Hi, I'd like you to start on the household robot: a wheeled machine with two arms, a gripper on each, and a head with a camera. It's for families and for older people living alone. It tidies up, folds laundry and carries crockery. We'd build about 30 a year, and parts plus assembly should stay under 30,000 euros each. We have our own assembly and electronics benches. Outside we can get machining, castings, mouldings, sheet metal, printing, extrusions, forgings, plastics forming, springs and circuit boards.

Each hand has to carry 1.5 kg with the arm straight out, reach at least 650 mm from shoulder to fingertips, and open round an 80 mm mug. It should pick washing off the floor and put a plate on a shelf 1.5 m up. It must pass a 700 mm clear doorway and cross a bevelled 20 mm threshold. When it isn't reaching high it should be no taller than 1.2 m, so it doesn't loom over people. Two of us have to carry it upstairs in an emergency, so 80 kg at most. It should drive at 0.9 m/s and run three hours on a charge at an average of 250 W, on 48 V like our chargers, and dock by itself.

It lives indoors among children, pets and loose cloth, so there should be no cables outside to snag. If the power fails or someone hits stop, neither the arms nor anything else heavy may drop. The stop button must stay between 0.7 and 1.7 m up, whatever the robot is doing. It has to stop when it touches someone, and it must never drive down a stair. We'll have it assessed to ISO 13482.

# The design

**From the floor to a 1.5 m shelf**

The hardest load is an arm held straight out with 1.5 kg in the hand. The load gives 1.5 × 9.81 × 0.73 = 10.7 N·m at the shoulder. The arm adds about 14 N·m, with estimated masses of 1.6, 0.8, 0.9 and 0.4 kg at 0.2, 0.42, 0.55 and 0.65 m. The total is about 25 N·m for a 744 mm arm.

A shoulder fixed 1 m up would need an arm of about 1.05 m to reach the floor. Even with the same masses that is 25 × 1.05 / 0.74 = 35 N·m, and the robot would always stand tall. So the shoulder moves instead. With 740 mm of lift, its pitch axis runs from 560 to 1,300 mm.

A single-stage lift needs a moving member of 740 mm plus 122 mm for its carriages. Standing on a deck at 208 mm it reaches 1,070 mm, and about 280 mm of shoulders, neck and head makes 1.35 m. Two stages of 370 mm each bring the head down to about 1.07 m.

**One screw, two ropes**

A 16 x 5 ball screw raises the middle stage. Two 3 mm wire ropes over 106 mm sheaves raise the torso twice as far. The screw therefore carries the middle stage once and the torso twice: (5 + 2 × 22) × 9.81 = 480 N, against 720 N rated. Each rope normally carries 108 N, and a load cell at its end stops the lift if it goes slack. The motor has a brake.

Mast and torso frame are cut from one 6063 extrusion, 136 x 55 mm. It has a closed cell in each flange against twisting by the arms, and one die serves both pieces. Each stage runs on a size 15 rail with two carriages 65 mm apart. Two loaded arms straight ahead put up to 50 / 0.065 = 770 N on each carriage.

**Twelve arm joints from two drives**

Each arm has shoulder yaw and pitch, elbow, forearm roll, wrist pitch and hand roll. Planetary gears are cheaper, but 10 arcminutes of play moves the fingertip 2 mm. I choose strain wave gears.

- The first three joints use a 62 mm gear at 120:1 with a 0.33 N·m motor. At 70% efficiency that gives 27.7 N·m, which I rate at 27.
- The outer three use a 45 mm gear at 100:1, rated 5.4 N·m. With the wrist bent, load and hand need about 4.3 N·m.

Large drives throughout would save a variant, but add about 0.25 kg at each of three joints: 0.75 × 9.81 × 0.49 = 3.6 N·m. The shoulder would then need over 28 N·m.

Every drive has a spring-applied brake on its rotor. The large one holds 0.4 × 120 = 48 N·m and the small one 0.1 × 100 = 10 N·m.

**Links that are also motor housings**

The drives sit directly in the links, which saves a second casing. Hinges are forks: one ear bolts to the gear, the other runs on a thin bearing. At 60 or 120 of each piece a year, casting tools would weigh on the price, so the links are milled or turned from 6061. This sets the partings. The upper arm splits along its middle so that a mill can hollow it. The forearm has a separate 52 mm tube that a lathe can bore. The elbow and wrist forks have a loose cheek, so that the barrel can go in.

**A hand that opens wider than itself**

Sliding jaws need guides as wide as the 90 mm opening, across a 58 mm hand. Parallelogram fingers fold forward instead. One gearmotor turns an M5 screw, whose bronze crosshead works both fingers. Its rated 400 N gives at least 35 N a finger. With friction of 0.5 at the silicone pads, the grip holds 35 N against the load's 15 N. The screw's pitch is fine enough to lock itself.

**Keeping the wheels on the floor**

The robot stands on four unsprung swivel castors. Rigid drive wheels between them would lose the floor: front castors on a 20 mm threshold lift the middle by 10 mm. So each hub motor slides on two posts, 12 mm down and 20 mm up, pressed by two springs of 60 N.

With both loaded arms straight ahead, about 27 N·m acts beyond the front castors. Base and column, without the sprung wheels, hold it with 50 × 9.81 × 0.236 = 116 N·m, less 57 N·m that the wheel springs take away. That is at rest. Braking at 2 m/s² with the torso's 22 kg about 1.3 m up adds 22 × 2 × 1.3 = 57 N·m, which would start to tip it. So for driving the arms must come in and the column down; how far is to be worked out.

**Skins without injection moulds**

A 10,000 euro mould would add over 300 euros to each robot in the first year. The base cover is vacuum formed in ABS over one tool, with 3° of draft, and parted into two like halves. Column sleeves are ABS sheet, cut, bent hot and welded. Rims, shoulder covers, head shell and the charging lead's channel are printed in PETG, and the small neck pieces and the arms' core covers in resin. Chassis and deck are 5 mm laser-cut steel.

**Head, cables and safety**

Three hollow servos fold the neck and tilt the head. With the neck stretched out level and the head tipped outward, the foot needs about (0.35 × 0.25 + 0.2 × 0.12) × 9.81 = 1.1 N·m. That is over the 1 N·m rated but under the 2 N·m peak, so this pose can't be held for long. The base turns the head sideways.

Two 7 mm trunk cables pass over the lift's sheaves. From the shoulders, power and CAN run from joint to joint through 8 mm hollow shafts. Between shoulder barrel and upper arm the thin cores would show for about 20 mm, so a cover closes the groove over them. It is set in silicone before the upper arm's second half goes on. Under the chassis, a channel with two screws closes over the charging lead.

The stop button, a pressure-sensitive edge round the base or a lost floor signal trips a two-channel relay. The drives ramp down for 0.5 s, then two contactors open and the brakes close. Charging pads face the floor, so the robot drives over its dock.

Gears, motors, brakes, encoders, bearings, rails, screw, battery, computer and sensors are bought.

**Assembly and service**

The base is built upward: wheels, castors and mast, then deck and lift, then electronics. Middle stage, torso, sleeves and shoulders follow. Each arm is built outward, with its cable laid before each link closes. An arm comes off by parting its bus under a shoulder cap and taking out two M5 screws. Either cover half slides off with four screws out and its leads unplugged.

**Check against the brief**

- Load of 1.5 kg: not shown yet. About 25 of 27 N·m leaves little reserve on estimated masses, and the 72 mm barrel takes no larger gear. The arm is to be weighed, and its links lightened if it needs more than 27.
- Reach: met, 744 mm. Opening: met, 90 mm.
- Shelf at 1.5 m: met, with the pitch axis at 1.3 m and 0.74 m of arm. Floor: met beside the base, with the axis at 0.56 m. Ahead of it the forearm barely clears the cover, so that is to be tested.
- Doorway: met, 624 mm over the safety edge. Lowered height: met, about 1.07 m with the neck folded.
- Mass: about 70 kg by estimate, to be weighed. For carrying it upstairs the chassis still needs handholds.
- Threshold: not shown. The wheels need all their 20 mm upward, with none spare for worn castors, so the guide posts need higher shoulders. The push over the bevel is to be tested.
- Speed: met, 1.0 m/s, but only with column down, arms drawn in and nobody near; otherwise 0.3 m/s or less.
- Stairs: missed, as a wet floor may not stop it in time. The ramp takes 0.25 m and the sensors look about 0.3 m ahead of the castors. Braking needs 70 × 2 = 140 N from wheels loaded with 240 N by their springs and about 70 N by their own weight. That is a friction of 0.45, which a wet floor may not give. So the floor sensors must look ahead by more than the longest skid on wet floors and the run before it. That skid has to be measured, and the sensors' angle worked out from it. At that flatter angle they may take a dark floor for an edge.
- Running time: met with a new pack, 48 × 20 / 250 = 3.8 h nominal. Once a fifth of its capacity is lost, it must be replaced. Docking: to be tested.
- Stop button: met, 790 to 1,530 mm up.
- Nothing heavy drops: met for the arms by their brakes. The lift motor's brake must hold 480 × 0.005 / 6.28 = 0.38 N·m, to be tested. The neck has none, so the head may sag. This stays open: its servos need brakes, unless you don't count the 0.55 kg of head and neck as heavy.
- Stopping on touch: the edge covers the base only; contact with the arms is to be tested. The computer trips the relay, and so stops the whole robot, when the current of any motor in arms, lift or wheels strays from what pose, load and floor explain, since an elbow that the lift lowers on to someone may load none of its arm's motors; the harmless speed is to be worked out. After a touch at full speed the base runs on 0.25 m, so its lidars and floor sensors slow it to 0.15 m/s near people, which lengthens its trips. At the same 2 m/s² it then brakes in 0.15² / (2 × 2) = 0.006 m, half the edge's thickness. Each 10 ms that edge, relay and drives take before that adds 0.15 × 0.01 = 0.0015 m, so 40 ms would use up the other half. Whether the edge gives enough for both is to be tested; if not, the speed near people must come down.
- No outside cables: met. The charging lead lies in its channel and the arms' cores under their covers, but for a running gap of 1 mm at the shoulder barrel.
- Laundry and crockery: folding and carrying are to be tested with both grippers.
- ISO 13482: to be assessed.
- Price: not costed, so the 30,000 euros aren't shown until quotes are in. Two drive sizes, one shared extrusion and no injection moulds or castings serve it.

Two more trade-offs remain. A hanging arm must be raised before the column goes down, and sway at full height is to be tested.

The model below doesn't have the floor sensors' longer view, the higher post shoulders or the handholds yet. Its release waits for these, and for the tests of stopping on touch.

design.py (build123d, millimetres) builds the pieces and their assembly, and ends with product, the parts list, where each made piece names the folder of its shop programs. Part 1 of 5:

FILE: design.py
"""Dual-arm household robot: wheeled base, telescopic column, two six-axis arms with linkage grippers, folding neck."""

import math
from collections import defaultdict
from contextlib import contextmanager
from functools import cache
from typing import NamedTuple

from build123d import *


PITCH = {2: 0.4, 2.5: 0.45, 3: 0.5, 4: 0.7, 5: 0.8, 6: 1, 8: 1, 10: 1.5, 12: 1}
CLEAR = {2: 2.4, 2.5: 2.9, 3: 3.4, 4: 4.5, 5: 5.5, 6: 6.6, 10: 11, 12: 12.5}
SUNK_HEAD = {2: (4.48, 1.24), 3: (6.72, 1.86), 4: (8.96, 2.48), 5: (11.2, 3.1)}  # countersunk heads: across, high
LEAD_IN = 0.5  # chamfer at the mouth of each seat
SLIP = 0.04  # play of a pilot or a bonded seat, off the shaft
PRESS, PIN_PRESS, RING_PRESS = 0.01, 0.02, 0.03  # interference of a steel ring on its shaft, of a pin, and of an aluminium encoder ring or tube
UP, DOWN, FORE, AFT, LEFT, RIGHT = (0, 0, 1), (0, 0, -1), (1, 0, 0), (-1, 0, 0), (0, 1, 0), (0, -1, 0)

POSE = {"right": (0, 45.5, 44.5, -2, 0, 6), "left": (0, 8, 30.5, 7, -70, 34)}
NECK_LEAN, KNEE_LEAN = 52, 54  # lower link back, upper link forward, from upright

# ---- Base: all of it
CHASSIS_L, CHASSIS_R, CHASSIS_Z, PLATE_T, BEND_R = 600, 8, 65, 5, 5
FLOOR_Z = CHASSIS_Z + PLATE_T
# The robot stands on four rigid castors. The wheels are sprung, and keep to the floor while the castors cross a bevelled threshold of 20.
CASTORS = [(x, y) for x in (-260, 260) for y in (-230, 230)]
CASTOR_D, CASTOR_W, CASTOR_H, CASTOR_TRAIL, CASTOR_STEM = 75, 25, 100, 24, 20
WHEEL_D, WHEEL_W, WHEEL_FACE, WHEEL_PCD, WHEEL_AXLE, WHEEL_DROP, WHEEL_RISE = 170, 50, 214, 32, 14, 12, 20
WHEEL_BLOCK_L, WHEEL_BLOCK_H, WHEEL_BLOCK_T, WHEEL_LOBE, WHEEL_SEAT = 130, 40, 28, 44, 8
GUIDE_X, GUIDE_Y, GUIDE_D, GUIDE_PLAY, GUIDE_BUSH_D, GUIDE_BUSH_L = 50, WHEEL_FACE - WHEEL_BLOCK_T / 2, 12, 0.05, 14, 15
GUIDES = [(x * GUIDE_X, y * GUIDE_Y) for x in (-1, 1) for y in (-1, 1)]
COIL_D, COIL_WIRE, COIL_TURNS, COIL_FREE = 22, 2, 13, 121  # 1.5 N/mm: each of a wheel's two springs presses with 60 N
WING_X, WING_ROOT, WING_END, WING_R = 200, 155, 252, 15
BAY_X, BAY_END, NOTCH_W, NOTCH_Y = (95, 190), 282, 56, 180  # bays between wheels and castors carry the drives; the notches clear the wheel blocks
DECK_L, DECK_W, DECK_R, DECK_TOP, DECK_EAR_L, DECK_EAR_Y = 270, 310, 12, 208, 130, 266
POST_D, POST_L, COVER_POST_L = 16, DECK_TOP - PLATE_T - FLOOR_Z, DECK_TOP - PLATE_T - CASTOR_H
POSTS = [(x, y) for x in (-120, 120) for y in (-140, 140)]
COVER_POSTS = [(x, y) for x in (-220, 220) for y in (-200, 200)]
COVER_L, COVER_W, COVER_R, COVER_EDGE, COVER_Z, COVER_T, COVER_DRAFT = 660, 600, 70, 20, 50, 2.5, 3
COVER_TOP = DECK_TOP + COVER_T
COVER_OPENING, COVER_SEAM = 200, 0.5
BUMPER_T, BUMPER_H, BUMPER_LEAD = 12, 25, (150, 68)  # x and z at which its lead passes the cover
PLINTH_L, PLINTH_W, PLINTH_T, PLINTH_H = 262, 226, 4, 18
PLINTH_SCREWS = [(x, y) for x in (-121, 121) for y in (-85, 85)]
LIDARS, LIDAR_D, LIDAR_H, LIDAR_SCREW_X = [(0, -230), (0, 230)], 70, 42, 22  # each sees what the column hides from the other
FLOOR_SENSOR_M, FLOOR_SENSOR_L, FLOOR_SENSOR_HEAD, LOCK_NUT_H = 12, 35, 9, 6
FLOOR_SENSOR_Y, FLOOR_SENSOR_Z = 215, 180  # high in the cover's end walls and ahead of the castors, to see a stair edge in time from full speed on a dry floor; a wet one needs a longer view
BUFFERS, BUFFER_D = [(60, -60), (60, 60)], 16
# Bought boxes: their size, and where each stands. None lies under the deck, so all are unscrewed from above.
BOXES = {"Battery": ((160, 260, 95), [(-217, 0)]), "Computer": ((110, 110, 72), [(215, -85)]),
         "Computer converter": ((56, 74, 28), [(160, -218)]), "Safety relay": ((30, 90, 100), [(112, -218)]),
         "Contactor": ((42, 60, 62), [(119, 218), (166, 218)]), "Wheel drive": ((60, 90, 97), [(-150, -218)]),
         "Lift drive": ((32, 90, 76), [(-115, 218)]), "Speaker": ((30, 70, 18), [(-165, 218)]), "Neck converter": ((22, 44, 12), [])}
BOX_EAR, BOX_EAR_T = 14, 3
CONTACTS_X, CONTACTS, CONTACTS_FEET, CONTACTS_SEAT = -260, (60, 110, 21), (-46, 46), 7.5
CONTACT_PAD, CONTACT_PAD_Y = (34, 24, 2), 24  # the pads face the floor, lower than the cover's skirt
CONTACT_LEAD, CONTACT_LEAD_D, CONTACT_CLIP_X, MOTOR_OPENING = (-112, 85), 7, -200, 72
LEAD_X, LEAD_Y, LEAD_H, LEAD_WALL, LEAD_EAR = (-267, -101), (CONTACTS[1] / 2 + 0.3, 95.5), 22, 2, 10  # the channel that closes over the charging lead
LEAD_SCREWS = [(x, sum(LEAD_Y) / 2) for x in (LEAD_X[0] - LEAD_EAR / 2, LEAD_X[1] + LEAD_EAR / 2)]
BUSH_D, DECK_BUSH_D, BUSH_WALL, BUSH_PLAY, BUSH_FLANGE = 12, 16, 0.7, 0.2, (1.5, 1)  # nylon bushes line the holes that cables pass
CLIP_WALL, CLIP_W, CLIP_REACH = 1, 9.5, 5.5  # P-clips; the reach is from the screw to the cable's side
POWER_AT, POWER_L, POWER_W, POWER_EDGE, STANDOFF_L, BOARD_T = (210, 68), 120, 160, 5, 12, 1.6
POWER_PLUGS = {"Battery": (-44, 60), "Contactor 1": (10, 60), "Contactor 2": (36, 60), "Computer converter": (-46, 16), "Charge contacts": (-46, -12),
               "Precharge": (0, 25), "left": (12, 8), "right": (12, -14), "Lift drive": (12, -36), "Wheel drive": (12, -58)}
POWER_HOLES = [(x * (POWER_L / 2 - POWER_EDGE), y * (POWER_W / 2 - POWER_EDGE)) for x in (-1, 1) for y in (-1, 1)]

# ---- Column
LOW_W, MID_W, TOP_W, SLEEVE_T, SLEEVE_R = 214, 186, 146, 3, 8
LOW_TOP, MID_TOP, SEAM_Z, SHOULDER_Z = 698, 1019, 1368, 1450
RIM_RISE, RIM_LIP, RIM_GAP = 8, 16, 1
LIFT_DOWN, LIFT_UP = 310, 60  # travel of each stage
# Mast and torso frame are one extrusion: a channel with a closed cell in each flange, which takes the arms' yaw moment
CHANNEL_W, CHANNEL_H, CHANNEL_T, CHANNEL_X, CELL_Y, CELL_WALL = 136, 55, 5, 64, 44, 3
WEB_X, LIP_X = CHANNEL_X - CHANNEL_T, CHANNEL_X - CHANNEL_H
MAST_Z, MAST_TOP, TORSO_Z, BEAM_Z, TORSO_MITRE = FLOOR_Z, 732, 862, 1412, 45
MID_X, MID_Y, MID_WALL, MID_Z, MID_FRAME_TOP, FOOT_T = 70, 50, 5, 538, 1074, 8
RAIL_W, RAIL_H, RAIL_L, RAIL_PITCH, RAIL_Z = 15, 12.5, 505, 60, 545  # size 15 low-profile guide
RAIL_HOLES = [12.5 + k * RAIL_PITCH for k in range(9)]
RAIL_STOP, RAIL_STOP_SCREWS, RAIL_STOP_SEAT = (14, 34, 20), (-9, 9), 7
CARRIAGE, CARRIAGE_HOLES = (19.5, 34, 57), [(y, z) for y in (-13, 13) for z in (-13, 13)]
MAST_CARRIAGES, TORSO_CARRIAGES = (645, 710), (893, 958)
BLOCK, BLOCK_W, BLOCK_FRONT, BLOCK_TOP = 30, 130, (-36, 36), (-52, 52)  # mast blocks
TORSO_BLOCK_X, TORSO_BLOCK_H = -14, 24
NUT_BLOCK_H, NUT_D, NUT_PCD, NUT_FLANGE_T, NUT_ANGLES = 40, 28, 38, 10, (-45, 0, 45)  # flange nut to DIN 69051-5, pattern 1
SCREW_D, SCREW_LEAD, SCREW_TOP = 16, 5, 645
BRACKET_D, BRACKET_H, MOTOR_PCD, MOTOR_PILOT, MOTOR_SHAFT_L, SUPPORT_PCD = 84, 81, 70, 50, 30, 44  # 60 mm servo face, FK12 support
ROPE_D, ROPE_Y, TRUNK_D, TRUNK_Y = 3, 29, 7, 37.5
SHEAVE_Z, SHEAVE_D, SHEAVE_RIM, SHEAVE_Y, SHEAVE_W, AXLE_D = 1008, 106, 2.5, 26, 16.5, 10  # it bends a trunk cable to 7.5 diameters
KEEPER_D, KEEPER_L, KEEPER_Z = 5, 24, SHEAVE_Z + 60  # pins that keep ropes and cables in their grooves
DECK_WAY, TRUNK_RISE_Y = (-45, 31), 52.5  # where the trunks pass the deck, and where they rise between mast and torso frame
TRUNK_LOOP_Z = TORSO_Z + 5  # the bottom of the loop in which a trunk hangs slack, so that the ropes alone carry the torso
ANCHOR_L, ANCHOR_Y, ANCHOR_H, ANCHOR_SCREW = 22, (18, 33.5), 20, (22.5, 5)
MAST_ANCHOR_Z, TORSO_ANCHOR_Z = MID_Z + LIFT_UP + ANCHOR_H / 2, 878
LOAD_CELL_D, LOAD_CELL_L, TERMINAL_L, TERMINAL_STUD, TERMINAL_OUT = 9.5, 16, 22, 14, 6  # each end of a rope is set by 3 up or down
MAST_CLIPS, TORSO_CLIPS = (300, 570), (935, 1280)
LIMIT_Y, LIMIT_L, LIMIT_PROUD, LIMIT_Z = 56, 22, 1, (MID_Z - FOOT_T - LIFT_DOWN + 6, MID_Z + LIFT_UP - 6)  # they see the foot plate before it meets a stop
LIMIT_LEAD = (-22, 120)  # x and z at which their leads leave the cell
STOP_Y, SWITCH_Y, PANEL_Z, PANEL_HOLE = 0, -44, 1410, 22.5  # on the column's back: 22 mm control units to IEC 60947-5-1

# ---- Shoulders
SHOULDER_X, SHOULDER_Y, PITCH_Z = 12, 225, 1180
BEAM_W, BEAM_H, BEAM_T, BEAM_L = 50, 35, 5, 544
BEAM_SCREWS = [(x, y) for x in (-11, 11) for y in (-15, 15)]
CAP_SCREWS, CAP_LIP, CAP_BOSS, INSERT_D, INSERT_L, COVER_SCREW_Y = (-55, 55), 14, 8, 4, 6, 120
DRUM_D, DRUM_H, DRUM_EDGE, WALL, PRINT_GAP = 120, 88, 2, 3, 0.3
COLLAR_TOP_D, COLLAR_END_D, COLLAR_BORE, COLLAR_H, COLLAR_SCREW_R = 84, 78, 74, 34, 53
YAW_Z, CASING_FLANGE_D, CASING_FLANGE_T = 1346, 96, 6  # output face of the yaw gear
CASING_SCREWS = [(x, y) for x in (-14, 14) for y in (-40, 40)]
YAW_WAY = 12  # from the yaw axis forward to the hole that the arm's bus leaves the beam by
HUB_D, HUB_H, HUB_WEB, HUB_ROOM, HUB_SCREW, HUB_PIN_R = 64, 15, 5, 42, 9, 29.5
SMALL_PIN_D, SMALL_PIN_L = 2, 6
DROP_D, DROP_TOP = 72, YAW_Z + 0.5 - PITCH_Z
DROP_FLAT, DROP_FACET, DROP_NOTCH, DROP_BORES = 29.5, (62, 110), ((36, 45), (25, 25)), ((HUB_D, YAW_Z - HUB_H - PITCH_Z), (54, 66))


class Drive(NamedTuple):
    """A size of arm joint, along z from the gear's output face"""
    name: str
    ratio: int
    gear_d: float
    gear_l: float
    cup_d: float
    flange_d: float
    flange_l: float
    out_pcd: float
    out_m: float
    count: int
    pcd: float
    m: float
    screw_l: float
    stator_d: float
    stator_l: float
    rotor_d: float
    rotor_bore: float
    brake_d: float
    brake_l: float
    room_d: float
    barrel_d: float
    half: float  # between the middle of a hinge and its ears
    idler_d: float
    idler_w: float
    ring_d: float  # bore of the cap's O-ring

    seat = property(lambda s: s.gear_l + GEAR_PLATE_T)
    bulkhead = property(lambda s: s.seat + 0.5 + s.stator_l)
    room = property(lambda s: s.bulkhead + BEARING_W + SPRING_T)
    back = property(lambda s: s.room + s.brake_l)
    board = property(lambda s: s.back + SPACER_H)
    lead_r = property(lambda s: s.stator_d / 2 - 3)
    recess_d = property(lambda s: s.ring_d + 1.6)
    output = property(lambda s: -s.half - PILOT)  # where the output face lies in a hinge


LARGE = Drive("Large", 120, 62, 21, 43, 40, 9, 32, 4, 6, 55, 3, 30, 50, 15, 30, 22, 42, 8, 61, 72, 30, 62, 6, 58)
SMALL = Drive("Small", 100, 45, 16, 30, 29, 7, 22, 3, 4, 40, 2.5, 25, 35, 11, 22, 16, 34, 6, 46, 62, 24, 56, 2.5, 48)
PILOT, GAP = 1, 0.5  # depth of an output flange in its recess; running gap between two links
GEAR_FACE = PILOT + GAP
GEAR_PLATE_T, PLATE_LIP, SPRING_T, BRAKE_LUG_T = 2.5, 0.8, 0.5, 2
BEARING_BORE, BEARING_D, BEARING_W = 15, 21, 4  # 6702
SHAFT_END_D, SHAFT_BORE, SHAFT_FLAT, WAVE_L = 14, 11.2, 6.4, 5.5
CIRCLIP_T, CIRCLIP_GROOVE_D, CIRCLIP_GROOVE_W, CIRCLIP_EDGE = 1, 13.4, 1.1, 0.9  # retaining ring and groove to DIN 471, ahead of the wave generator
TUBE_D, TUBE_BODY_D, TUBE_BORE, LEAD_HOLE = 10, 10.6, 8, 4.5
# The encoder, from the brake's back: each ring's seat, from its shoulder to its end, and the face of both rings
RING_BORE, MOTOR_RING, OUTPUT_RING, RING_H, RING_D = 12.7, (-2, 1.2), (1.5, 4.2), 2.5, 22
READ_HEAD_D, READ_HEAD_T, READ_GAP = 25.4, 1.2, 0.5
BOARD_D, BOARD_HOLE, BOARD_SCREW_R, BOARD_SLOT, BOARD_SLOT_R = 43, 9, 15.2, (4.5, 9), 16.2
DRIVE_PLUGS = {"Bus": (13.7, 8.8), "Motor": (-6.2, -16.7), "Brake": (0, 8.4), "Encoder": (-8.2, 13.2)}
LUG_HOLE = {2: 3, 2.5: 3.7, 3: 4.4}  # for the soldered nuts that take ring lugs, by their thread; the sizes keep the poles apart
DRIVE_LUGS = [(3, DRIVE_PLUGS["Bus"]), (2.5, (7.7, 14.6)), *((2, (k * DRIVE_PLUGS["Motor"][0], DRIVE_PLUGS["Motor"][1])) for k in (1, 0, -1))]  # plus, minus, phases
SPACER_H, SPACER_RING, SPACER_POST, SPACER_GUARD_W, SPACER_TUNNEL = 5.5, (23, 27), 4.6, 14, 2.2
IDLER_BORE, IDLER_PLAY, SPIGOT_BORE = 50, 0.02, 46
EAR_T, EAR_EDGE, CAP_T, CAP_BOSS_H, GROOVE_W, GROOVE_T, WAY_W = 7, 1, 3, 4.2, 6, 3, 12.5

# ---- Arm links. Z is the hinge's axis, X runs along the link, +Y is the back of the elbow.
UPPER_ARM, FOREARM, ELBOW_OFFSET = 270, 244, 18
SOCKET_W, TANG_L, TANG_Z, TANG_R, TANG_ANGLE = 30, 64, (-12, 21), 4.5, 164
TANG_PLAY, FLANK_BAND = 0.1, 0.025  # a tang's play across its socket, and plus or minus on each flank of both
TANG_W = SOCKET_W - TANG_PLAY
TANG_SCREWS, TANG_CABLE_Z, TANG_CABLE_D, HEAD_SEAT = [(52, -8.5), (52, 8.5)], 16, 7, 25
TANG_NIP = 0.03  # the upper arm's socket is so much shallower than the tang, so that its screws clamp it
# Rows: x, front, back, half width, fullness (2 is an ellipse)
UPPER_ROWS = [(0, -30, 32, 35.5, 4), (40, -26, 36, 35.5, 3.4), (70, -21, 40, 34.5, 2.5), (110, -15, 46, 31.5, 2.15), (150, -11, 51, 30.5, 2.1),
              (185, -10, 52, 30, 2.15), (218, -13, 44, 29, 2.5), (256, -20, 29, 28, 3)]
UPPER_ROOM, UPPER_DOME, UPPER_WALL, UPPER_WAY, UPPER_GROOVE = (92, 200), 22, 3, 8.5, 58
NOSE_SCREWS, UPPER_DOWELS, DOWEL_D, DOWEL_L = [(76, -2), (84, 26)], [(90, -11), (204, -3)], 4, 16
PITCH_RANGE, ELBOW_RANGE, WRIST_RANGE = (-130, 130), (-30, 135), (-180, 15)
TUBE_OD, TUBE_START, SPIGOT_L, WRIST_FORK = 52, 80, 16, 55
ROLL_X = FOREARM - WRIST_FORK + PILOT
ELBOW_ROWS = [(0, -28, 33, 35.5, 4), (30, -19, 39, 35.5, 3.4), (48, -13, 42, 35, 2.8), (66, -9, 43.5, 30, 2.2),
              (TUBE_START, ELBOW_OFFSET - TUBE_OD / 2, ELBOW_OFFSET + TUBE_OD / 2, TUBE_OD / 2, 2)]
ELBOW_NOTCH, ELBOW_WAY, ELBOW_CHEEK, ELBOW_SCREWS = [(70, -30), (30, 4), (24, 27), (24, 60)], 20, (64, 22), [(52, 2), (47, 30)]
ELBOW_DOWELS, CHEEK_PIN_D, CHEEK_PIN_L, CHEEK_PIN_OUT = [(59, 10), (37, 31)], 3, 8, 2.5
ELBOW_BORES = ((36, 64), (14, 42))  # cable way from the spigot: across, and the x that it reaches
WRIST_ROWS = [(0, -26, 26, 29.5, 4), (22, -23, 23, 29.5, 3.4), (36, -23, 23, 29, 2.7), (46, -25, 25, 27.2, 2.2),
              (WRIST_FORK, -TUBE_OD / 2, TUBE_OD / 2, TUBE_OD / 2, 2)]
WRIST_NOTCH, WRIST_CHEEK, WRIST_SCREWS = [(28.5, -40), (28.5, 40)], (47, 13), [(35.5, -16.5), (35.5, 16.5)]
WRIST_DOWELS = [(42, -18.3), (42, 18.3)]
HAND_D, HAND_OFFSET, HAND_REAR, HAND_X, HAND_EDGE, NECK_D, NECK_BLEND = 58, 60, -28, 46, 3, 40, 3

# ---- Gripper, from the middle of the palm: X forward, fingers at +Y and -Y, pins along Z
PALM_X, PALM_D, PALM_HALF, PALM_BACK, PALM_T, PALM_ROOT = 106, 54, 15.5, -30, 4, 4.2
PALM_SCREWS = [(y, z) for y in (-16, 16) for z in (-19, 19)]
GRIP_L, GRIP_BORE, GRIP_FLOOR = PALM_X + PALM_BACK - HAND_X, 42, 4
GRIP_RINGS, GRIP_RING_W, GRIP_RING_T = (7, 14), 1, 0.4  # two fine rings round the housing, from the roll joint's seam
GRIP_MOTOR_D, GRIP_MOTOR_L, GRIP_MOTOR_SCREW, GRIP_M = 40, 17, 12, 5
GRIP_HUB_D, GRIP_TAIL_D, GRIP_TAIL_L, GRIP_FLAT = 8, 4, 6, 1.5  # the motor's hollow output and the screw's tail in it
THRUST_D, THRUST_T, THRUST_COLLAR, PALM_BOSS_D, PALM_BOSS_L = 12, 4, 1.8, 32, 7  # F5-12M, between the screw's collar and the palm
OUTER_PIVOT, INNER_PIVOT, LINK_L, LINK_W, LINK_T, PIN_D, PIN_PLAY = (-10, 21), (6, 9), 74, 7, 14, 3, 0.03
KNUCKLE, KNUCKLE_D, LEVER_L, LEVER_ANGLE, LEVER_D, LEVER_W, LINK_CORNER = (0, 26), 10, 14, -110, 6, (6.8, 3.2), 2.1
TIP_T, TIP_L, TIP_DROP, TIP_END, PAD_L, PAD_T, SIDE_PLAY = 21, 44, 6, 1.5, 34, 1, 0.2
CROSSHEAD_L, CROSSHEAD_W, CROSSHEAD_CORE, OPENING = 14, 19, 7.4, 90

# ---- Neck and head
NECK_Z, NECK_LOWER, NECK_UPPER, NECK_LINK_W, NECK_BAR = 1482, 85, 104, 30, (19, 23)
SERVO_D, SERVO_L, SERVO_Z, HORN_D, HORN_T, HORN_PCD, SERVO_PCD, SERVO_BORE = 28, 22, -8, 18, 2, 11, 20, 5
BARREL_D, BARREL_END, NECK_SIDE, NECK_DUCT, PLUG_D, PLUG_T = 33, 16.5, (-21, -8.5), 4.5, 16.5, 1.5
HORN_WASHER_D, HORN_WASHER_T = 15.2, 1
POST_FOOT_D, POST_FOOT_T, POST_STEM_D, POST_SCREW_Y = 60, 5, 20, 24
HEAD_L, HEAD_W, HEAD_H, HEAD_R, HEAD_FRONT, HEAD_RISE, WINDOW_T = 58, 200, 64, 3, 7, 33, 2
HEAD_FOOT, HEAD_SCREWS, HEAD_SCREW_SEAT = (-20, 2, 64, 6), (-27, 27), 2.5  # the bracket's foot lies flush in the head
HEAD_VENTS, PANE, LAMP_Y, LAMP_D = (-78, -58, -46), (178, 48), 78, 5
CAMERA, CAMERA_SCREWS, CAMERA_SOCKET_L = (26, 124, 29), (-47.5, 47.5), 3  # two M4, 95 apart, as on the bought camera


# ================================================================ Features that many pieces share

class Bore(NamedTuple):
    """A drilled hole. With m it has a thread of that size, as deep as tapped says; sink is a countersink's diameter."""
    at: tuple
    along: tuple
    d: float
    depth: float
    m: float = 0
    tapped: float = 0
    sink: float = 0
    reamed: bool = False
    flat: bool = False


def tapped(at, along, m, depth, through=False):
    return Bore(at, along, round(m - PITCH[m], 2), depth if through else depth + 3 * PITCH[m], m, depth)


def sunk(at, along, m, depth, below=0.0):
    return Bore(at, along, CLEAR[m], depth, sink=round(SUNK_HEAD[m][0] + 2 * below, 2))


def polar(r, angle):
    return r * math.cos(math.radians(angle)), r * math.sin(math.radians(angle))


def circle(pcd, count, start=None):
    """Points on a bolt circle; by default +X lies midway between two of them."""
    return [polar(pcd / 2, (180 / count if start is None else start) + 360 * k / count) for k in range(count)]


def turn(point, angle, about=(0, 0)):
    c, s = polar(1, angle)
    return about[0] + c * point[0] - s * point[1], about[1] + s * point[0] + c * point[1]


def spin(profile, at=Location(), mode=Mode.ADD):
    """Revolves a profile of (radius, z) into the part that is being built."""
    with BuildSketch(Plane.XZ) as half:
        Polygon(*profile, align=None)
    add(at * Solid.revolve(half.sketch.face(), 360, Axis.Z), mode=mode)


def ring(inside, outside, z0, z1, at=Location(), mode=Mode.ADD):
    spin([(inside / 2, z0), (outside / 2, z0), (outside / 2, z1), (inside / 2, z1)], at, mode)


def block(x, y, z, mode=Mode.ADD):
    """A box between the given limits."""
    add(Solid.make_box(x[1] - x[0], y[1] - y[0], z[1] - z[0], Plane((x[0], y[0], z[0]))), mode=mode)


def drill(holes):
    tools = []
    for h in holes:
        mouth = (h.m or h.d) / 2
        side = [(h.sink / 2, 0), (mouth, h.sink / 2 - mouth)] if h.sink else [(mouth, 0)]
        if h.m and h.tapped < h.depth:
            side += [(mouth, h.tapped), (h.d / 2, h.tapped)]
        side.append((side[-1][0], h.depth))
        outline = Wire.make_polygon([(r, 0, z) for r, z in [(0, 0), *side, (0, h.depth)]])
        tools.append(Plane(h.at, z_dir=h.along).location * Solid.revolve(Face(outline), 360, Axis.Z))
    add(tools, mode=Mode.SUBTRACT)


def moved(holes, at):
    return [h._replace(at=tuple((at * Pos(h.at)).position), along=way(at, h.along)) for h in holes]


def way(at, local):
    """A direction of a frame, as seen from outside it."""
    return tuple(round(v, 12) + 0.0 for v in (at * Pos(local)).position - at.position)


def square(width, radius, z=0.0):
    with BuildSketch(Plane.XY.offset(z)) as outline:
        RectangleRounded(width, width, radius)
    return outline.sketch


def slot(a, b, width, z):
    with BuildSketch(Plane.XY.offset(z)) as outline:
        with Locations(((a[0] + b[0]) / 2, (a[1] + b[1]) / 2)):
            SlotCenterToCenter(math.dist(a, b), width, rotation=math.degrees(math.atan2(b[1] - a[1], b[0] - a[0])))
    return outline.sketch


def row_at(rows, x):
    """The row at x, on curves that pass through the given rows and never overshoot them."""
    rates = [[(v - u) / (b[0] - a[0]) for u, v in zip(a, b)] for a, b in zip(rows, rows[1:])]
    slopes = [rates[0], *([2 * p * q / (p + q) if p * q > 0 else 0 for p, q in zip(a, b)] for a, b in zip(rates, rates[1:])), rates[-1]]
    k = max(i for i in range(len(rows) - 1) if rows[i][0] <= x + 1e-9)
    h = rows[k + 1][0] - rows[k][0]
    t = (x - rows[k][0]) / h
    return [(1 + 2 * t) * (1 - t) ** 2 * a + t * (1 - t) ** 2 * h * p + t * t * (3 - 2 * t) * b + t * t * (t - 1) * h * q
            for a, b, p, q in zip(rows[k], rows[k + 1], slopes[k], slopes[k + 1])]


def section(x, front, back, half, full):
    """A closed oval across X, between an ellipse and a rounded square."""
    points = []
    for k in range(24):
        c, s = polar(1, 15 * k + 30)
        r = (abs(c) ** full + abs(s) ** full) ** (-1 / full)
        points.append((x, (front + back) / 2 + r * c * (back - front) / 2, r * s * half))
    return Wire([Edge.make_spline(points, periodic=True, parameters=list(range(25)))])


def skin(rows, count):
    """A link's smooth outer body, lofted through even sections."""
    return Solid.make_loft([section(*row_at(rows, rows[-1][0] * k / count)) for k in range(count + 1)])


# ================================================================ Arm joints: the drive, in two sizes

def drive_room(s, end):
    """What a housing leaves free for its drive: gear seat, stator seat, bearing seat, and the room for brake and board."""
    gear, stator, bearing, room = s.gear_d / 2, s.stator_d / 2, BEARING_D / 2, s.room_d / 2
    return [(0, GEAR_FACE), (gear + LEAD_IN, GEAR_FACE), (gear, GEAR_FACE + LEAD_IN), (gear, s.seat),
            (stator + 0.3, s.seat), (stator, s.seat + 0.3), (stator, s.bulkhead),
            (bearing + 0.3, s.bulkhead), (bearing, s.bulkhead + 0.3), (bearing, s.room), (room, s.room), (room, end), (0, end)]


def drive_holes(s):
    return [*(Bore((x, y, s.seat), UP, CLEAR[s.m], s.room - s.seat) for x, y in circle(s.pcd, s.count)),
            Bore((-s.lead_r, 0, s.bulkhead), UP, LEAD_HOLE, s.room - s.bulkhead)]


def gear_threads(s):
    return [tapped((x, y, s.gear_l), DOWN, s.m, WAVE_L + 0.5, True) for x, y in circle(s.pcd, s.count)]


def output_threads(s):
    return [tapped((x, y, 0), UP, s.out_m, s.flange_l, True) for x, y in circle(s.out_pcd, s.count)]


def brake_threads(s):
    return [tapped((x, y, s.back), DOWN, 2, 4) for x, y in circle(2 * BOARD_SCREW_R, 3, 90)]


def d_bore(z0, z1):
    """The bore, with its flat, of what the rotor shaft drives."""
    with BuildSketch(Plane.XY.offset(z0)) as bore:
        Circle(SHAFT_END_D / 2)
        with Locations((SHAFT_FLAT + 0.03, 0)):
            Rectangle(2, SHAFT_END_D, align=(Align.MIN, Align.CENTER), mode=Mode.SUBTRACT)
    extrude(bore.sketch, z1 - z0, mode=Mode.SUBTRACT)


def output_bearing_outer(s):
    with BuildPart() as part:
        ring(s.cup_d + 3, s.gear_d - SLIP, GEAR_FACE, s.gear_l - WAVE_L - 0.5)
    return part.part


def output_bearing_inner(s):
    flange, race = (s.flange_d - SLIP) / 2, s.cup_d / 2 + 1.45
    with BuildPart() as part:
        spin([(TUBE_D / 2, 0), (flange, 0), (flange, 3.5), (race, 3.5), (race, s.flange_l), (TUBE_D / 2, s.flange_l)])
        drill(output_threads(s))
    return part.part


def gear_seal(s):
    with BuildPart() as part:
        ring(s.flange_d - 0.6, s.cup_d + 3, GEAR_FACE, 3.3)  # its lip presses on the flange
    return part.part


def flexspline(s):
    r, z = s.cup_d / 2, s.flange_l
    with BuildPart() as part:
        spin([(6, z), (r, z), (r, s.gear_l - 0.5), (r - 0.6, s.gear_l - 0.5), (r - 0.6, z + 0.8), (6, z + 0.8)])
    return part.part


def circular_spline(s):
    with BuildPart() as part:
        ring(s.cup_d + 0.2, s.gear_d - SLIP, s.gear_l - WAVE_L - 0.5, s.gear_l)
        drill(gear_threads(s))
    return part.part


def wave_generator(s):
    with BuildPart() as part:
        ring(0, s.cup_d - 1.3, s.gear_l - WAVE_L, s.gear_l - 0.5)
        d_bore(s.gear_l - WAVE_L, s.gear_l)
    return part.part


def stator(s):
    head, bore, outside = s.rotor_d / 2 + 1.6, s.rotor_d / 2 + 0.3, (s.stator_d - SLIP) / 2
    z0, z1 = s.bulkhead - s.stator_l, s.bulkhead
    with BuildPart() as part:
        spin([(head, z0), (outside, z0), (outside, z1), (head, z1), (head, z1 - 1.7), (bore, z1 - 1.7), (bore, z0 + 2.3), (head, z0 + 2.3)])
    return part.part


def rotor(s):
    with BuildPart() as part:
        ring(s.rotor_bore, s.rotor_d, s.gear_l + PLATE_LIP + BEARING_W + 0.5, s.bulkhead - 1.7)
    return part.part


def brake(s):
    with BuildPart() as part:
        ring(16, s.brake_d, s.room, s.back)
        with BuildSketch(Plane.XY.offset(s.room)):
            for k in range(s.count // 2):
                SlotCenterToCenter(s.pcd, s.room_d - s.pcd - 0.6, rotation=(180 + 360 * k) / s.count)
            Circle(s.brake_d / 2 - 1, mode=Mode.SUBTRACT)
        extrude(amount=BRAKE_LUG_T)
        ring(0, s.brake_d - 9.6, s.room + 1.4, s.room + 3.6, mode=Mode.SUBTRACT)
        block((-s.gear_d, LEAD_HOLE - s.brake_d / 2), (-LEAD_HOLE / 2, LEAD_HOLE / 2), (s.room, s.back), Mode.SUBTRACT)
        drill([*brake_threads(s), *(Bore((x, y, s.room), UP, CLEAR[s.m], BRAKE_LUG_T) for x, y in circle(s.pcd, s.count))])
    return part.part


def brake_disc(s):
    with BuildPart() as part:
        ring(0, s.brake_d - 10, s.room + 1.5, s.room + 3.5)
        d_bore(s.room, s.back)
    return part.part


def ball_race(bore, outside, width, inner):
    """One ring of a thin-section ball bearing; the outer one carries the balls and seals."""
    r0, r3 = bore / 2, outside / 2
    r1, r2 = r0 + (r3 - r0) / 3, r3 - (r3 - r0) / 3
    track = [(r1, 0.3 * width), (r1 - 0.4, 0.4 * width), (r1 - 0.4, 0.6 * width), (r1, 0.7 * width)]
    with BuildPart() as part:
        if inner:
            spin([(r0, 0), (r1, 0), *track, (r1, width), (r0, width)])
        else:
            spin([(r1 + 0.05, 0.3), (r2, 0.3), (r2, 0), (r3, 0), (r3, width), (r2, width), (r2, width - 0.3), (r1 + 0.05, width - 0.3),
                  *((r + 0.05, z) for r, z in reversed(track))])
    return part.part


def make_wave_spring():
    with BuildPart() as part:
        ring(BEARING_D - 2.4, BEARING_D - 0.2, 0, SPRING_T)
    return part.part


def make_motor_encoder_ring():
    bore, (z0, z1) = RING_BORE / 2, MOTOR_RING
    with BuildPart() as part:
        spin([(bore, z0), (7.7, z0), (7.7, 0.3), (RING_D / 2, 0.3), (RING_D / 2, RING_H), (8.3, RING_H), (8.3, z1), (bore, z1)])
    return part.part


def make_output_encoder_ring():
    bore, (z0, z1) = TUBE_D / 2, OUTPUT_RING
    with BuildPart() as part:
        spin([(bore, z0), (8, z0), (8, RING_H), (5.8, RING_H), (5.8, z1), (bore, z1)])
    return part.part


def make_read_head():
    with BuildPart() as part:
        ring(12.2, READ_HEAD_D, 0, READ_HEAD_T)
    return part.part


def plate_holes(s):
    return [Bore((x, y, s.seat), DOWN, CLEAR[s.m], GEAR_PLATE_T) for x, y in circle(s.pcd, s.count)]


def bearing_plate(s):
    rim, seat, end = (s.gear_d - SLIP) / 2, BEARING_D / 2, s.gear_l + PLATE_LIP + BEARING_W
    with BuildPart() as part:
        spin([(seat - 0.8, s.gear_l), (rim, s.gear_l), (rim, s.seat - 0.3), (rim - 0.3, s.seat), (seat + 1.5, s.seat), (seat + 1.5, end),
              (seat + 0.3, end), (seat, end - 0.3), (seat, s.gear_l + PLATE_LIP), (seat - 0.8, s.gear_l + PLATE_LIP)])
        drill(plate_holes(s))
    return part.part


def shaft_flats(s):
    """From and to, along the shaft, of the flats that drive the wave generator and the brake disc."""
    return (s.gear_l - WAVE_L - CIRCLIP_GROOVE_W - CIRCLIP_EDGE, s.gear_l - 0.5), (s.room, s.back + MOTOR_RING[0])


def rotor_shaft(s):
    """Wave generator, bearings and encoder ring are each pressed up to a shoulder, and can be drawn off again; the brake's disc slides.
    A circlip takes the gear's thrust, which draws the wave generator into the cup."""
    (z0, z1), (z2, z3) = shaft_flats(s)
    nose, journal, last = (SHAFT_END_D + PRESS) / 2, (BEARING_BORE + PRESS) / 2, (RING_BORE + RING_PRESS) / 2
    seat, tail, bore, z4 = (s.rotor_bore - SLIP) / 2, (SHAFT_END_D - SLIP) / 2, SHAFT_BORE / 2, s.back + MOTOR_RING[1]
    front, shoulder = s.gear_l + PLATE_LIP + BEARING_W, min(seat, 8.3)
    groove = [(nose, z0 + CIRCLIP_EDGE), (CIRCLIP_GROOVE_D / 2, z0 + CIRCLIP_EDGE), (CIRCLIP_GROOVE_D / 2, s.gear_l - WAVE_L), (nose, s.gear_l - WAVE_L)]
    steps = [(shoulder, front), (shoulder, front + 0.5), (seat, front + 0.5)] if seat > shoulder else [(seat, front)]
    with BuildPart() as part:
        spin([(bore, z0), (nose - 0.3, z0), (nose, z0 + 0.3), *groove, (nose, z1), (journal - 0.3, z1), (journal, z1 + 0.3), (journal, front), *steps,
              (seat, s.bulkhead - 1.7), (seat + 0.7, s.bulkhead - 1.7), (seat + 0.7, s.bulkhead - 0.7), (8.3, s.bulkhead - 0.7), (8.3, s.bulkhead),
              (journal, s.bulkhead), (journal, z2 - 0.3), (journal - 0.3, z2), (tail, z2), (tail, z3 - 0.3), (tail - 0.3, z3),
              (last, z3), (last, z4 - 0.3), (last - 0.3, z4), (bore, z4)])
        for span in shaft_flats(s):
            block((SHAFT_FLAT, SHAFT_END_D), (-nose, nose), span, Mode.SUBTRACT)
    return part.part


def make_circlip():
    width, lug, lug_w, gap, eye = 2.1, 3.5, 3.4, 2, 1.7
    bore = CIRCLIP_GROOVE_D / 2
    with BuildPart() as part:
        with BuildSketch():
            Circle(bore + lug)
            Rectangle(2 * (bore + lug), gap + 2 * lug_w, align=(Align.MIN, Align.CENTER), mode=Mode.INTERSECT)
            Circle(bore + width)
            Circle(bore, mode=Mode.SUBTRACT)
            Rectangle(2 * (bore + lug), gap, align=(Align.MIN, Align.CENTER), mode=Mode.SUBTRACT)
            with Locations([(bore + lug / 2 - 0.5, side * (gap + lug_w) / 2) for side in (-1, 1)]):
                Circle(eye / 2, mode=Mode.SUBTRACT)
        extrude(amount=CIRCLIP_T)
    return part.part


def cable_tube(s):
    """One shoulder stops on the gear's flange, the other carries the output's encoder ring."""
    inside, seat, body = TUBE_BORE / 2, (TUBE_D + RING_PRESS) / 2, TUBE_BODY_D / 2
    shoulder, end = (s.back + z for z in OUTPUT_RING)
    with BuildPart() as part:
        spin([(inside + 0.3, GEAR_FACE), (seat - 0.3, GEAR_FACE), (seat, GEAR_FACE + 0.3), (seat, s.flange_l), (body, s.flange_l), (body, shoulder),
              (seat, shoulder), (seat, end - 0.3), (seat - 0.3, end), (inside + 0.3, end), (inside, end - 0.3), (inside, GEAR_FACE + 0.3)])
    return part.part


def make_large_bearing_plate(): return bearing_plate(LARGE)
def make_small_bearing_plate(): return bearing_plate(SMALL)
def make_large_rotor_shaft(): return rotor_shaft(LARGE)
def make_small_rotor_shaft(): return rotor_shaft(SMALL)
def make_large_cable_tube(): return cable_tube(LARGE)
def make_small_cable_tube(): return cable_tube(SMALL)


SPACER_T = RING_H + READ_GAP
SPACER_HOLES = [Bore((x, y, SPACER_H), DOWN, CLEAR[2], SPACER_H) for x, y in circle(2 * BOARD_SCREW_R, 3, 90)]


def make_board_spacer():
    """It carries the read head and leads the board's heat away. Its two guards hold the leads down, clear of the ear's turning spigot."""
    (inside, outside), (across, along) = SPACER_RING, BOARD_SLOT
    with BuildPart() as part:
        with BuildSketch(mode=Mode.PRIVATE) as outline:
            Circle(outside / 2)
            RectangleRounded(BOARD_D, SPACER_GUARD_W, 3)
            with PolarLocations(BOARD_SCREW_R, 3, 90):
                Circle(SPACER_POST / 2)
        with BuildSketch():
            offset(offset(outline.sketch, 1.6, mode=Mode.PRIVATE), -1.6)
            Circle(inside / 2, mode=Mode.SUBTRACT)
            with PolarLocations(BOARD_SLOT_R, 2):
                RectangleRounded(across, along, 1.6, mode=Mode.SUBTRACT)
        extrude(amount=SPACER_T)
        with BuildSketch():
            with PolarLocations(BOARD_SCREW_R, 3, 90):
                Circle(SPACER_POST / 2)
        extrude(amount=SPACER_H)
        for side in (-1, 1):
            block(sorted((side * BOARD_SLOT_R, side * BOARD_D)), (-along / 2, along / 2), (0, SPACER_TUNNEL), Mode.SUBTRACT)
        drill(SPACER_HOLES)
    return part.part


def make_drive_board():
    with BuildPart() as part:
        with BuildSketch():
            Circle(BOARD_D / 2)
            Circle(BOARD_HOLE / 2, mode=Mode.SUBTRACT)
            with PolarLocations(BOARD_SLOT_R, 2):  # ways for the leads with their lugs and plugs
                RectangleRounded(*BOARD_SLOT, 1.6, mode=Mode.SUBTRACT)
            with PolarLocations(BOARD_SCREW_R, 3, 90):
                Circle(1.1, mode=Mode.SUBTRACT)
            for m, at in DRIVE_LUGS:
                with Locations(at):
                    Circle(LUG_HOLE[m] / 2, mode=Mode.SUBTRACT)
        extrude(amount=BOARD_T)
    return part.part


CAP_THREAD = tapped((0, 0, CAP_BOSS_H), DOWN, 2, CAP_BOSS_H, True)._replace(sink=SUNK_HEAD[2][0])


def cap(s):
    """The ringed cap of an ear; its O-ring holds it in the recess. With the screw in its middle taken out, a longer one draws it."""
    rim, root = s.recess_d / 2 - 0.05, s.ring_d / 2
    with BuildPart() as part:
        spin([(0, 0), (rim - 0.3, 0), (rim, 0.3), (rim, 0.85), (root, 0.85), (root, 2.15), (rim, 2.15), (rim, CAP_T - 0.2),
              (rim - 4, CAP_T - 0.2), (rim - 4.6, CAP_T + 0.4), (7.6, CAP_T + 0.4), (6.8, CAP_BOSS_H), (0, CAP_BOSS_H)])
        drill([CAP_THREAD])
    return part.part


def make_large_cap(): return cap(LARGE)
def make_small_cap(): return cap(SMALL)


# ================================================================ Arm links

CASING_L = BEAM_Z - YAW_Z
CASING_HOLES = [*drive_holes(LARGE), *(Bore((x, y, CASING_L), DOWN, CLEAR[5], CASING_FLANGE_T) for x, y in CASING_SCREWS)]


def make_yaw_casing():
    with BuildPart() as part:
        ring(0, DROP_D, GEAR_FACE, CASING_L)
        ring(0, CASING_FLANGE_D, CASING_L - CASING_FLANGE_T, CASING_L)
        spin(drive_room(LARGE, CASING_L), mode=Mode.SUBTRACT)
        drill(CASING_HOLES)
    return part.part


def radial(radius, z, count=4):
    """Mouth and inward direction of screws round a tube."""
    return [((x * radius, y * radius, z), (-x, -y, 0)) for x, y in circle(2, count)]


HUB_HOLES = [*(Bore((x, y, 0), DOWN, CLEAR[4], HUB_WEB) for x, y in circle(LARGE.out_pcd, LARGE.count)),
             *(tapped(at, along, 4, (HUB_D - HUB_ROOM) / 2 + 0.5, True) for at, along in radial(HUB_D / 2, -HUB_SCREW)),
             Bore((HUB_PIN_R, 0, -HUB_H), UP, SMALL_PIN_D - PIN_PRESS, SMALL_PIN_L - 2, reamed=True)]


def make_yaw_hub():
    r, pilot = (HUB_D - SLIP) / 2, LARGE.flange_d / 2
    with BuildPart() as part:
        spin([(BUSH_D / 2, 0), (pilot, 0), (pilot, PILOT - 0.3), (pilot + 0.3, PILOT), (r, PILOT), (r, LEAD_IN - HUB_H), (r - LEAD_IN, -HUB_H),
              (HUB_ROOM / 2, -HUB_H), (HUB_ROOM / 2, -HUB_WEB), (BUSH_D / 2, -HUB_WEB)])
        drill(HUB_HOLES)
    return part.part


TANG_THREADS = [tapped((x, y, TANG_Z[0]), DOWN, 5, 9.5) for x, y in TANG_SCREWS]
TANG_IN_DROP = Rot(-90, 0, 0) * Rot(0, 0, -90)
SOCKET_Y, RELIEF_D = (TANG_Z[0], TANG_Z[1] + 0.1), 8.6
DROP_RELIEFS = [(side * SOCKET_W / 2, y) for side in (1, -1) for y in (SOCKET_Y[0] + RELIEF_D / 2, SOCKET_Y[1] - RELIEF_D / 2)]
# The screws' heads pass through the socket's wall and bear on the tang, which they draw against the other wall.
DROP_HOLES = [*moved([*(Bore((x, y, DROP_FLAT), DOWN, 9.5, DROP_FLAT - TANG_Z[1], flat=True) for x, y in TANG_SCREWS), *TANG_THREADS], TANG_IN_DROP),
              *(sunk(at, along, 4, (DROP_D - HUB_D) / 2 + 0.5, 0.3) for at, along in radial(DROP_D / 2, YAW_Z - HUB_SCREW - PITCH_Z)),
              Bore((HUB_PIN_R, 0, DROP_BORES[0][1]), DOWN, SMALL_PIN_D + PIN_PLAY, 3, reamed=True)]


def drop_blank():
    (seat, seat_end), (bore, bore_end) = DROP_BORES
    with BuildPart() as part:
        spin([(0, DROP_NOTCH[1][1]), (DROP_D / 2, DROP_NOTCH[1][1]), (DROP_D / 2, DROP_TOP), (seat / 2 + LEAD_IN, DROP_TOP), (seat / 2, DROP_TOP - LEAD_IN),
              (seat / 2, seat_end), (bore / 2, seat_end), (bore / 2, bore_end), (0, bore_end)])
    return part.part


def make_drop_link():
    """Z is the yaw axis, the origin on the pitch axis. The hub stops on the step in its bore, where a pin clocks it."""
    (nx, nz), (tx, tz) = DROP_NOTCH
    with BuildPart() as part:
        add(drop_blank())
        with BuildSketch(Plane.YZ) as facets:
            Polygon((DROP_FLAT, 0), (DROP_D, 0), (DROP_D, DROP_FACET[1]), (DROP_D / 2 + 0.1, DROP_FACET[1]), (DROP_FLAT, DROP_FACET[0]), align=None)
            mirror(about=Plane.YZ)
        extrude(facets.sketch, DROP_D, both=True, mode=Mode.SUBTRACT)
        with BuildSketch(Plane.XZ) as saddle:
            Polygon((tx, 0), (DROP_D, 0), (DROP_D, nz), (nx + 0.1, nz), (tx, tz), align=None)
            mirror(about=Plane.YZ)
            Circle(LARGE.barrel_d / 2 + 0.2)
        extrude(saddle.sketch, DROP_D, both=True, mode=Mode.SUBTRACT)
        with BuildSketch() as mouth:  # socket for the tang, its corners relieved
            with Locations((0, sum(SOCKET_Y) / 2)):
                Rectangle(SOCKET_W, SOCKET_Y[1] - SOCKET_Y[0])
            with Locations(DROP_RELIEFS):
                Circle(RELIEF_D / 2)
        extrude(mouth.sketch, DROP_BORES[1][1], mode=Mode.SUBTRACT)
        with BuildSketch() as throat:
            with Locations((0, sum(TANG_Z) / 2)):
                RectangleRounded(SOCKET_W + 7, TANG_Z[1] - TANG_Z[0] + 7, 5.5)
        extrude(throat.sketch, LARGE.barrel_d / 2 + 1, mode=Mode.SUBTRACT)
        drill(DROP_HOLES)
    return part.part


def barrel_room(s):
    """The drive's room in a hinge barrel, with the seat at its open end in which the idler bearing floats."""
    end, seat = 2 * s.half + PILOT - GAP, (s.idler_d + IDLER_PLAY) / 2
    return [*drive_room(s, end - s.idler_w - 0.5)[:-1], (seat, end - s.idler_w - 0.5), (seat, end - LEAD_IN), (seat + LEAD_IN, end), (0, end)]


HINGE_HOLES = [*moved(drive_holes(LARGE), Pos(0, 0, LARGE.output)),
               *(Bore((x, y, TANG_Z[1]), DOWN, CLEAR[5], TANG_Z[1] - TANG_Z[0]) for x, y in TANG_SCREWS),
               Bore((TANG_L, 0, TANG_CABLE_Z), AFT, TANG_CABLE_D, TANG_L - LARGE.room_d / 2 + 0.5)]


def make_hinge_housing():
    """The barrel of shoulder and elbow; its tang lies along X."""
    with BuildPart() as part:
        Cylinder(LARGE.barrel_d / 2, 2 * (LARGE.half - GAP))
        with BuildSketch(Plane.XY.offset(TANG_Z[0])) as tang:
            Circle(LARGE.barrel_d / 2)
            Rectangle(TANG_L, TANG_W, align=(Align.MIN, Align.CENTER))
            fillet(tang.vertices().filter_by(lambda v: v.X > 0 and abs(v.Y) > 1), TANG_R)
        extrude(amount=TANG_Z[1] - TANG_Z[0])
        spin(barrel_room(LARGE), Pos(0, 0, LARGE.output), Mode.SUBTRACT)
        drill(HINGE_HOLES)
    return part.part


def ear_holes(s, groove):
    floor = -s.half - EAR_T + CAP_T
    return [sunk((*turn(p, groove), floor), UP, s.out_m, EAR_T - CAP_T - PILOT) for p in circle(s.out_pcd, s.count)]


def forked(s, body, notch, groove, groove_l):
    """A link's body with two ears: the one at -Z bolts to the gear, the one at +Z runs in the idler bearing."""
    face, r = s.half + EAR_T, s.barrel_d / 2
    with BuildPart() as part:
        add(body)
        with BuildSketch(Plane.XY.offset(-s.half)):
            Circle(r + 1)
            Polygon((-r, notch[0][1]), *notch, (-r, notch[-1][1]), align=None)
        extrude(amount=2 * s.half, mode=Mode.SUBTRACT)
        for side in (Location(), Rot(180, 0, 0)):
            with BuildSketch(Plane.XZ, mode=Mode.PRIVATE) as ear:
                Polygon((0, s.half), (r, s.half), (r, face), (0, face), align=None)
                fillet(ear.vertices().sort_by_distance((r, face, 0))[0], EAR_EDGE)
            add(side * Solid.revolve(ear.sketch.face(), 360, Axis.Z).rotate(Axis.Z, 180))
            spin(cap_recess(s, face), side, Mode.SUBTRACT)
        seat, tip = (IDLER_BORE + PRESS) / 2, s.half - GAP - s.idler_w
        spin([(0, tip), (seat - 0.3, tip), (seat, tip + 0.3), (seat, s.half - GAP), (seat + 0.9, s.half - GAP), (seat + 0.9, s.half), (0, s.half)])
        ring(0, SPIGOT_BORE, 0, face, mode=Mode.SUBTRACT)
        spin([(0, -s.half), (s.flange_d / 2 + 0.3, -s.half), (s.flange_d / 2, -s.half - 0.3), (s.flange_d / 2, s.output), (0, s.output)], mode=Mode.SUBTRACT)
        ring(0, TUBE_D, -face, 0, mode=Mode.SUBTRACT)
        extrude(slot((0, 0), polar(s.recess_d / 2 - 6, groove), GROOVE_W, -face), EAR_T, mode=Mode.SUBTRACT)
        extrude(slot(polar(s.flange_d / 2 + 1 + WAY_W / 2, groove), polar(groove_l, groove), WAY_W, -s.half - GROOVE_T), s.half + GROOVE_T, mode=Mode.SUBTRACT)
        drill(ear_holes(s, groove))
    return part.part

def cap_recess(s, face):
    r = s.recess_d / 2
    return [(0, face - CAP_T), (r, face - CAP_T), (r, face - 0.3), (r + 0.3, face), (0, face)]


TANG_IN_ARM = Pos(UPPER_ARM, 0, 0) * Rot(0, 0, TANG_ANGLE)
NEAR_HOLES = [*moved(TANG_THREADS, TANG_IN_ARM), *(tapped((x, y, 0), DOWN, 5, 21.5) for x, y in NOSE_SCREWS),
              *(Bore((x, y, 0), DOWN, DOWEL_D - PIN_PRESS, DOWEL_L / 2, reamed=True) for x, y in UPPER_DOWELS)]
FAR_HOLES = [*moved([Bore((x, y, LARGE.half + 2), DOWN, 10.5, LARGE.half + 2 - HEAD_SEAT, flat=True) for x, y in TANG_SCREWS], TANG_IN_ARM),
             *moved([Bore((x, y, HEAD_SEAT), DOWN, CLEAR[5], HEAD_SEAT - TANG_Z[1] + TANG_NIP) for x, y in TANG_SCREWS], TANG_IN_ARM),
             *(Bore((x, y, LARGE.half + EAR_T), DOWN, 10.5, LARGE.half + EAR_T - HEAD_SEAT, flat=True) for x, y in NOSE_SCREWS),
             *(Bore((x, y, HEAD_SEAT), DOWN, CLEAR[5], HEAD_SEAT) for x, y in NOSE_SCREWS),
             *(Bore((x, y, 0), UP, DOWEL_D + 0.03, DOWEL_L / 2 + 1, reamed=True) for x, y in UPPER_DOWELS)]


@cache
def upper_arm():
    """The whole upper arm. Its notch lets the drop link come to the ends of the pitch range."""
    swing, reach = 180 - PITCH_RANGE[1], DROP_D / 2 + 1.5
    apex = reach / math.sin(math.radians(swing))
    notch = [turn((90, 0), -swing, (apex, 0)), (apex, 0), turn((90, 0), swing, (apex, 0))]
    sections = []
    for k in range(25):  # the hollow, domed at both ends
        t = (1 - math.cos(math.pi * (k + 0.5) / 25)) / 2
        x, front, back, half, full = row_at(UPPER_ROWS, UPPER_ROOM[0] + t * (UPPER_ROOM[1] - UPPER_ROOM[0]))
        f = math.sqrt(1 - (1 - min(x - UPPER_ROOM[0], UPPER_ROOM[1] - x, UPPER_DOME) / UPPER_DOME) ** 2)
        middle, deep = (front + back) / 2, f * ((back - front) / 2 - UPPER_WALL)
        sections.append(section(x, middle - deep, middle + deep, f * (half - UPPER_WALL), full))
    with BuildPart() as part:
        add(forked(LARGE, skin(UPPER_ROWS, 16), notch, UPPER_WAY, UPPER_GROOVE))
        add(Solid.make_loft(sections), mode=Mode.SUBTRACT)
        ring(0, LARGE.barrel_d + 0.4, -DROP_D, DROP_D, TANG_IN_ARM, Mode.SUBTRACT)
        with BuildSketch(Plane(TANG_IN_ARM).offset(TANG_Z[0])) as socket:
            side = SOCKET_W / 2
            Polygon((28, side + 6), (28, -side - 6), (37, -side), (TANG_L + 1, -side), (TANG_L + 1, side), (37, side), align=None)
            fillet(socket.vertices().group_by(Axis.X)[-1], TANG_R)
        extrude(amount=TANG_Z[1] - TANG_Z[0] - TANG_NIP, mode=Mode.SUBTRACT)
        extrude(slot(polar(50, UPPER_WAY), polar(106, UPPER_WAY), 8.5, -20), 20, mode=Mode.SUBTRACT)
        a, b = (turn((r, 0), TANG_ANGLE, (UPPER_ARM, 0)) for r in (TANG_L - 4, TANG_L + 22))
        extrude(slot(a, b, 8.5, 0), TANG_CABLE_Z + 4, mode=Mode.SUBTRACT)
    return part.part


def make_upper_arm_near():  # the arm is split along its middle, so that a mill can hollow it
    with BuildPart() as part:
        add(upper_arm())
        split(bisect_by=Plane.XY, keep=Keep.BOTTOM)
        drill(NEAR_HOLES)
    return part.part


def make_core_cover():
    """It closes the upper arm's groove over the cores, clear of the drop link at both ends of the pitch range. X runs along the groove."""
    floor, swing = -LARGE.half - GROOVE_T, 180 - PITCH_RANGE[1]
    with BuildPart() as part:
        extrude(slot((27, 0), (UPPER_GROOVE, 0), WAY_W - 0.3, -LARGE.half), LARGE.half - 0.1)
        for angle in (-swing, swing):
            ring(0, DROP_D + 3, 0, 100, Rot(0, 0, angle - UPPER_WAY) * Rot(0, 90, 0), Mode.SUBTRACT)
        extrude(slot((27, 0), (UPPER_GROOVE, 0), WAY_W - 0.3, floor), GROOVE_T)  # flush with the ear
        ring(0, LARGE.barrel_d + 2, floor - 1, 1, mode=Mode.SUBTRACT)
        with BuildSketch(Plane.XZ):  # way for the cores, open below
            Polygon((30, -40), (30, -30.8), (44, -30.8), (47, -28.6), (61.6, -10.3), (70, -10.1), (70, -40), align=None)
        extrude(amount=3.75, both=True, mode=Mode.SUBTRACT)
    return part.part


def make_upper_arm_far():
    with BuildPart() as part:
        add(upper_arm())
        split(bisect_by=Plane.XY, keep=Keep.TOP)
        drill(FAR_HOLES)
    return part.part


def cheek_holes(points, z, m, seat, top, dowels, d, length):
    """Holes of a fork's loose cheek, and those under it in the fork: two screws and two dowels."""
    return ([Bore((x, y, top), DOWN, 2 * m + 0.2, top - seat, flat=True) for x, y in points] + [Bore((x, y, seat), DOWN, CLEAR[m], seat - z) for x, y in points],
            [Bore((x, y, z), UP, d + PIN_PLAY, CHEEK_PIN_OUT + 0.5, reamed=True) for x, y in dowels],
            [tapped((x, y, z), DOWN, m, 2.5 * m) for x, y in points] + [Bore((x, y, z), DOWN, d - PIN_PRESS, length - CHEEK_PIN_OUT, reamed=True) for x, y in dowels])


ELBOW_SEAT, WRIST_SEAT = ELBOW_CHEEK[1] + 4, WRIST_CHEEK[1] + 2.5
TUBE_IN_FORK = Pos(ROLL_X, ELBOW_OFFSET, 0) * Rot(0, -90, 0)
TUBE_L, TUBE_SCREW = ROLL_X - TUBE_START, ROLL_X - TUBE_START - SPIGOT_L / 2
ELBOW_CHEEK_HOLES, ELBOW_PIN_HOLES, ELBOW_THREADS = cheek_holes(ELBOW_SCREWS, ELBOW_CHEEK[1], 4, ELBOW_SEAT, LARGE.half + EAR_T, ELBOW_DOWELS, CHEEK_PIN_D, CHEEK_PIN_L)
SPIGOT_HOLES = moved([tapped(at, along, 3, (SMALL.room_d - ELBOW_BORES[0][0]) / 2 + 0.3, True) for at, along in radial(SMALL.room_d / 2, TUBE_SCREW)], TUBE_IN_FORK)
WRIST_CHEEK_HOLES, WRIST_PIN_HOLES, WRIST_THREADS = cheek_holes(WRIST_SCREWS, WRIST_CHEEK[1], 3, WRIST_SEAT, SMALL.half + EAR_T, WRIST_DOWELS, SMALL_PIN_D, SMALL_PIN_L)
ROLL_IN_WRIST = Pos(WRIST_FORK - PILOT, 0, 0) * Rot(0, 90, 0)
WRIST_BASE = WRIST_FORK - PILOT - WRIST_CHEEK[0]
WRIST_BASE_HOLES = moved([Bore((0, 0, 0), DOWN, TUBE_D, WRIST_BASE),
                          *(Bore((x, y, 0), DOWN, CLEAR[3], WRIST_BASE) for x, y in circle(SMALL.out_pcd, SMALL.count))], ROLL_IN_WRIST)


@cache
def elbow_fork():
    return forked(LARGE, skin(ELBOW_ROWS, 10), ELBOW_NOTCH, ELBOW_WAY, 43)


@cache
def wrist_fork():
    return forked(SMALL, skin(WRIST_ROWS, 8), WRIST_NOTCH, 0, 33)


def make_elbow_fork():
    r, z0 = (SMALL.room_d - SLIP) / 2, TUBE_L - SPIGOT_L
    with BuildPart() as part:
        add(elbow_fork())
        block((-50, ELBOW_CHEEK[0]), (-50, 60), (ELBOW_CHEEK[1], 50), Mode.SUBTRACT)
        spin([(0, z0), (r - LEAD_IN, z0), (r, z0 + LEAD_IN), (r, TUBE_L), (0, TUBE_L)], TUBE_IN_FORK)
        for d, x in ELBOW_BORES:
            ring(0, d, z0, ROLL_X - x, TUBE_IN_FORK, Mode.SUBTRACT)
        extrude(slot(polar(30, ELBOW_WAY), polar(43, ELBOW_WAY), WAY_W, 0), LARGE.half, mode=Mode.SUBTRACT)
        drill([*ELBOW_THREADS, *SPIGOT_HOLES])
    return part.part


def make_elbow_cheek():  # a piece of its own, so that the barrel can go between the ears
    with BuildPart() as part:
        add(elbow_fork())
        block((-50, ELBOW_CHEEK[0] - 0.1), (-50, 60), (ELBOW_CHEEK[1], 50), Mode.INTERSECT)
        drill([*ELBOW_CHEEK_HOLES, *ELBOW_PIN_HOLES])
    return part.part


TUBE_HOLES = [*drive_holes(SMALL), *(sunk(at, along, 3, (TUBE_OD - SMALL.room_d) / 2 + 0.3, 0.2) for at, along in radial(TUBE_OD / 2, TUBE_SCREW))]
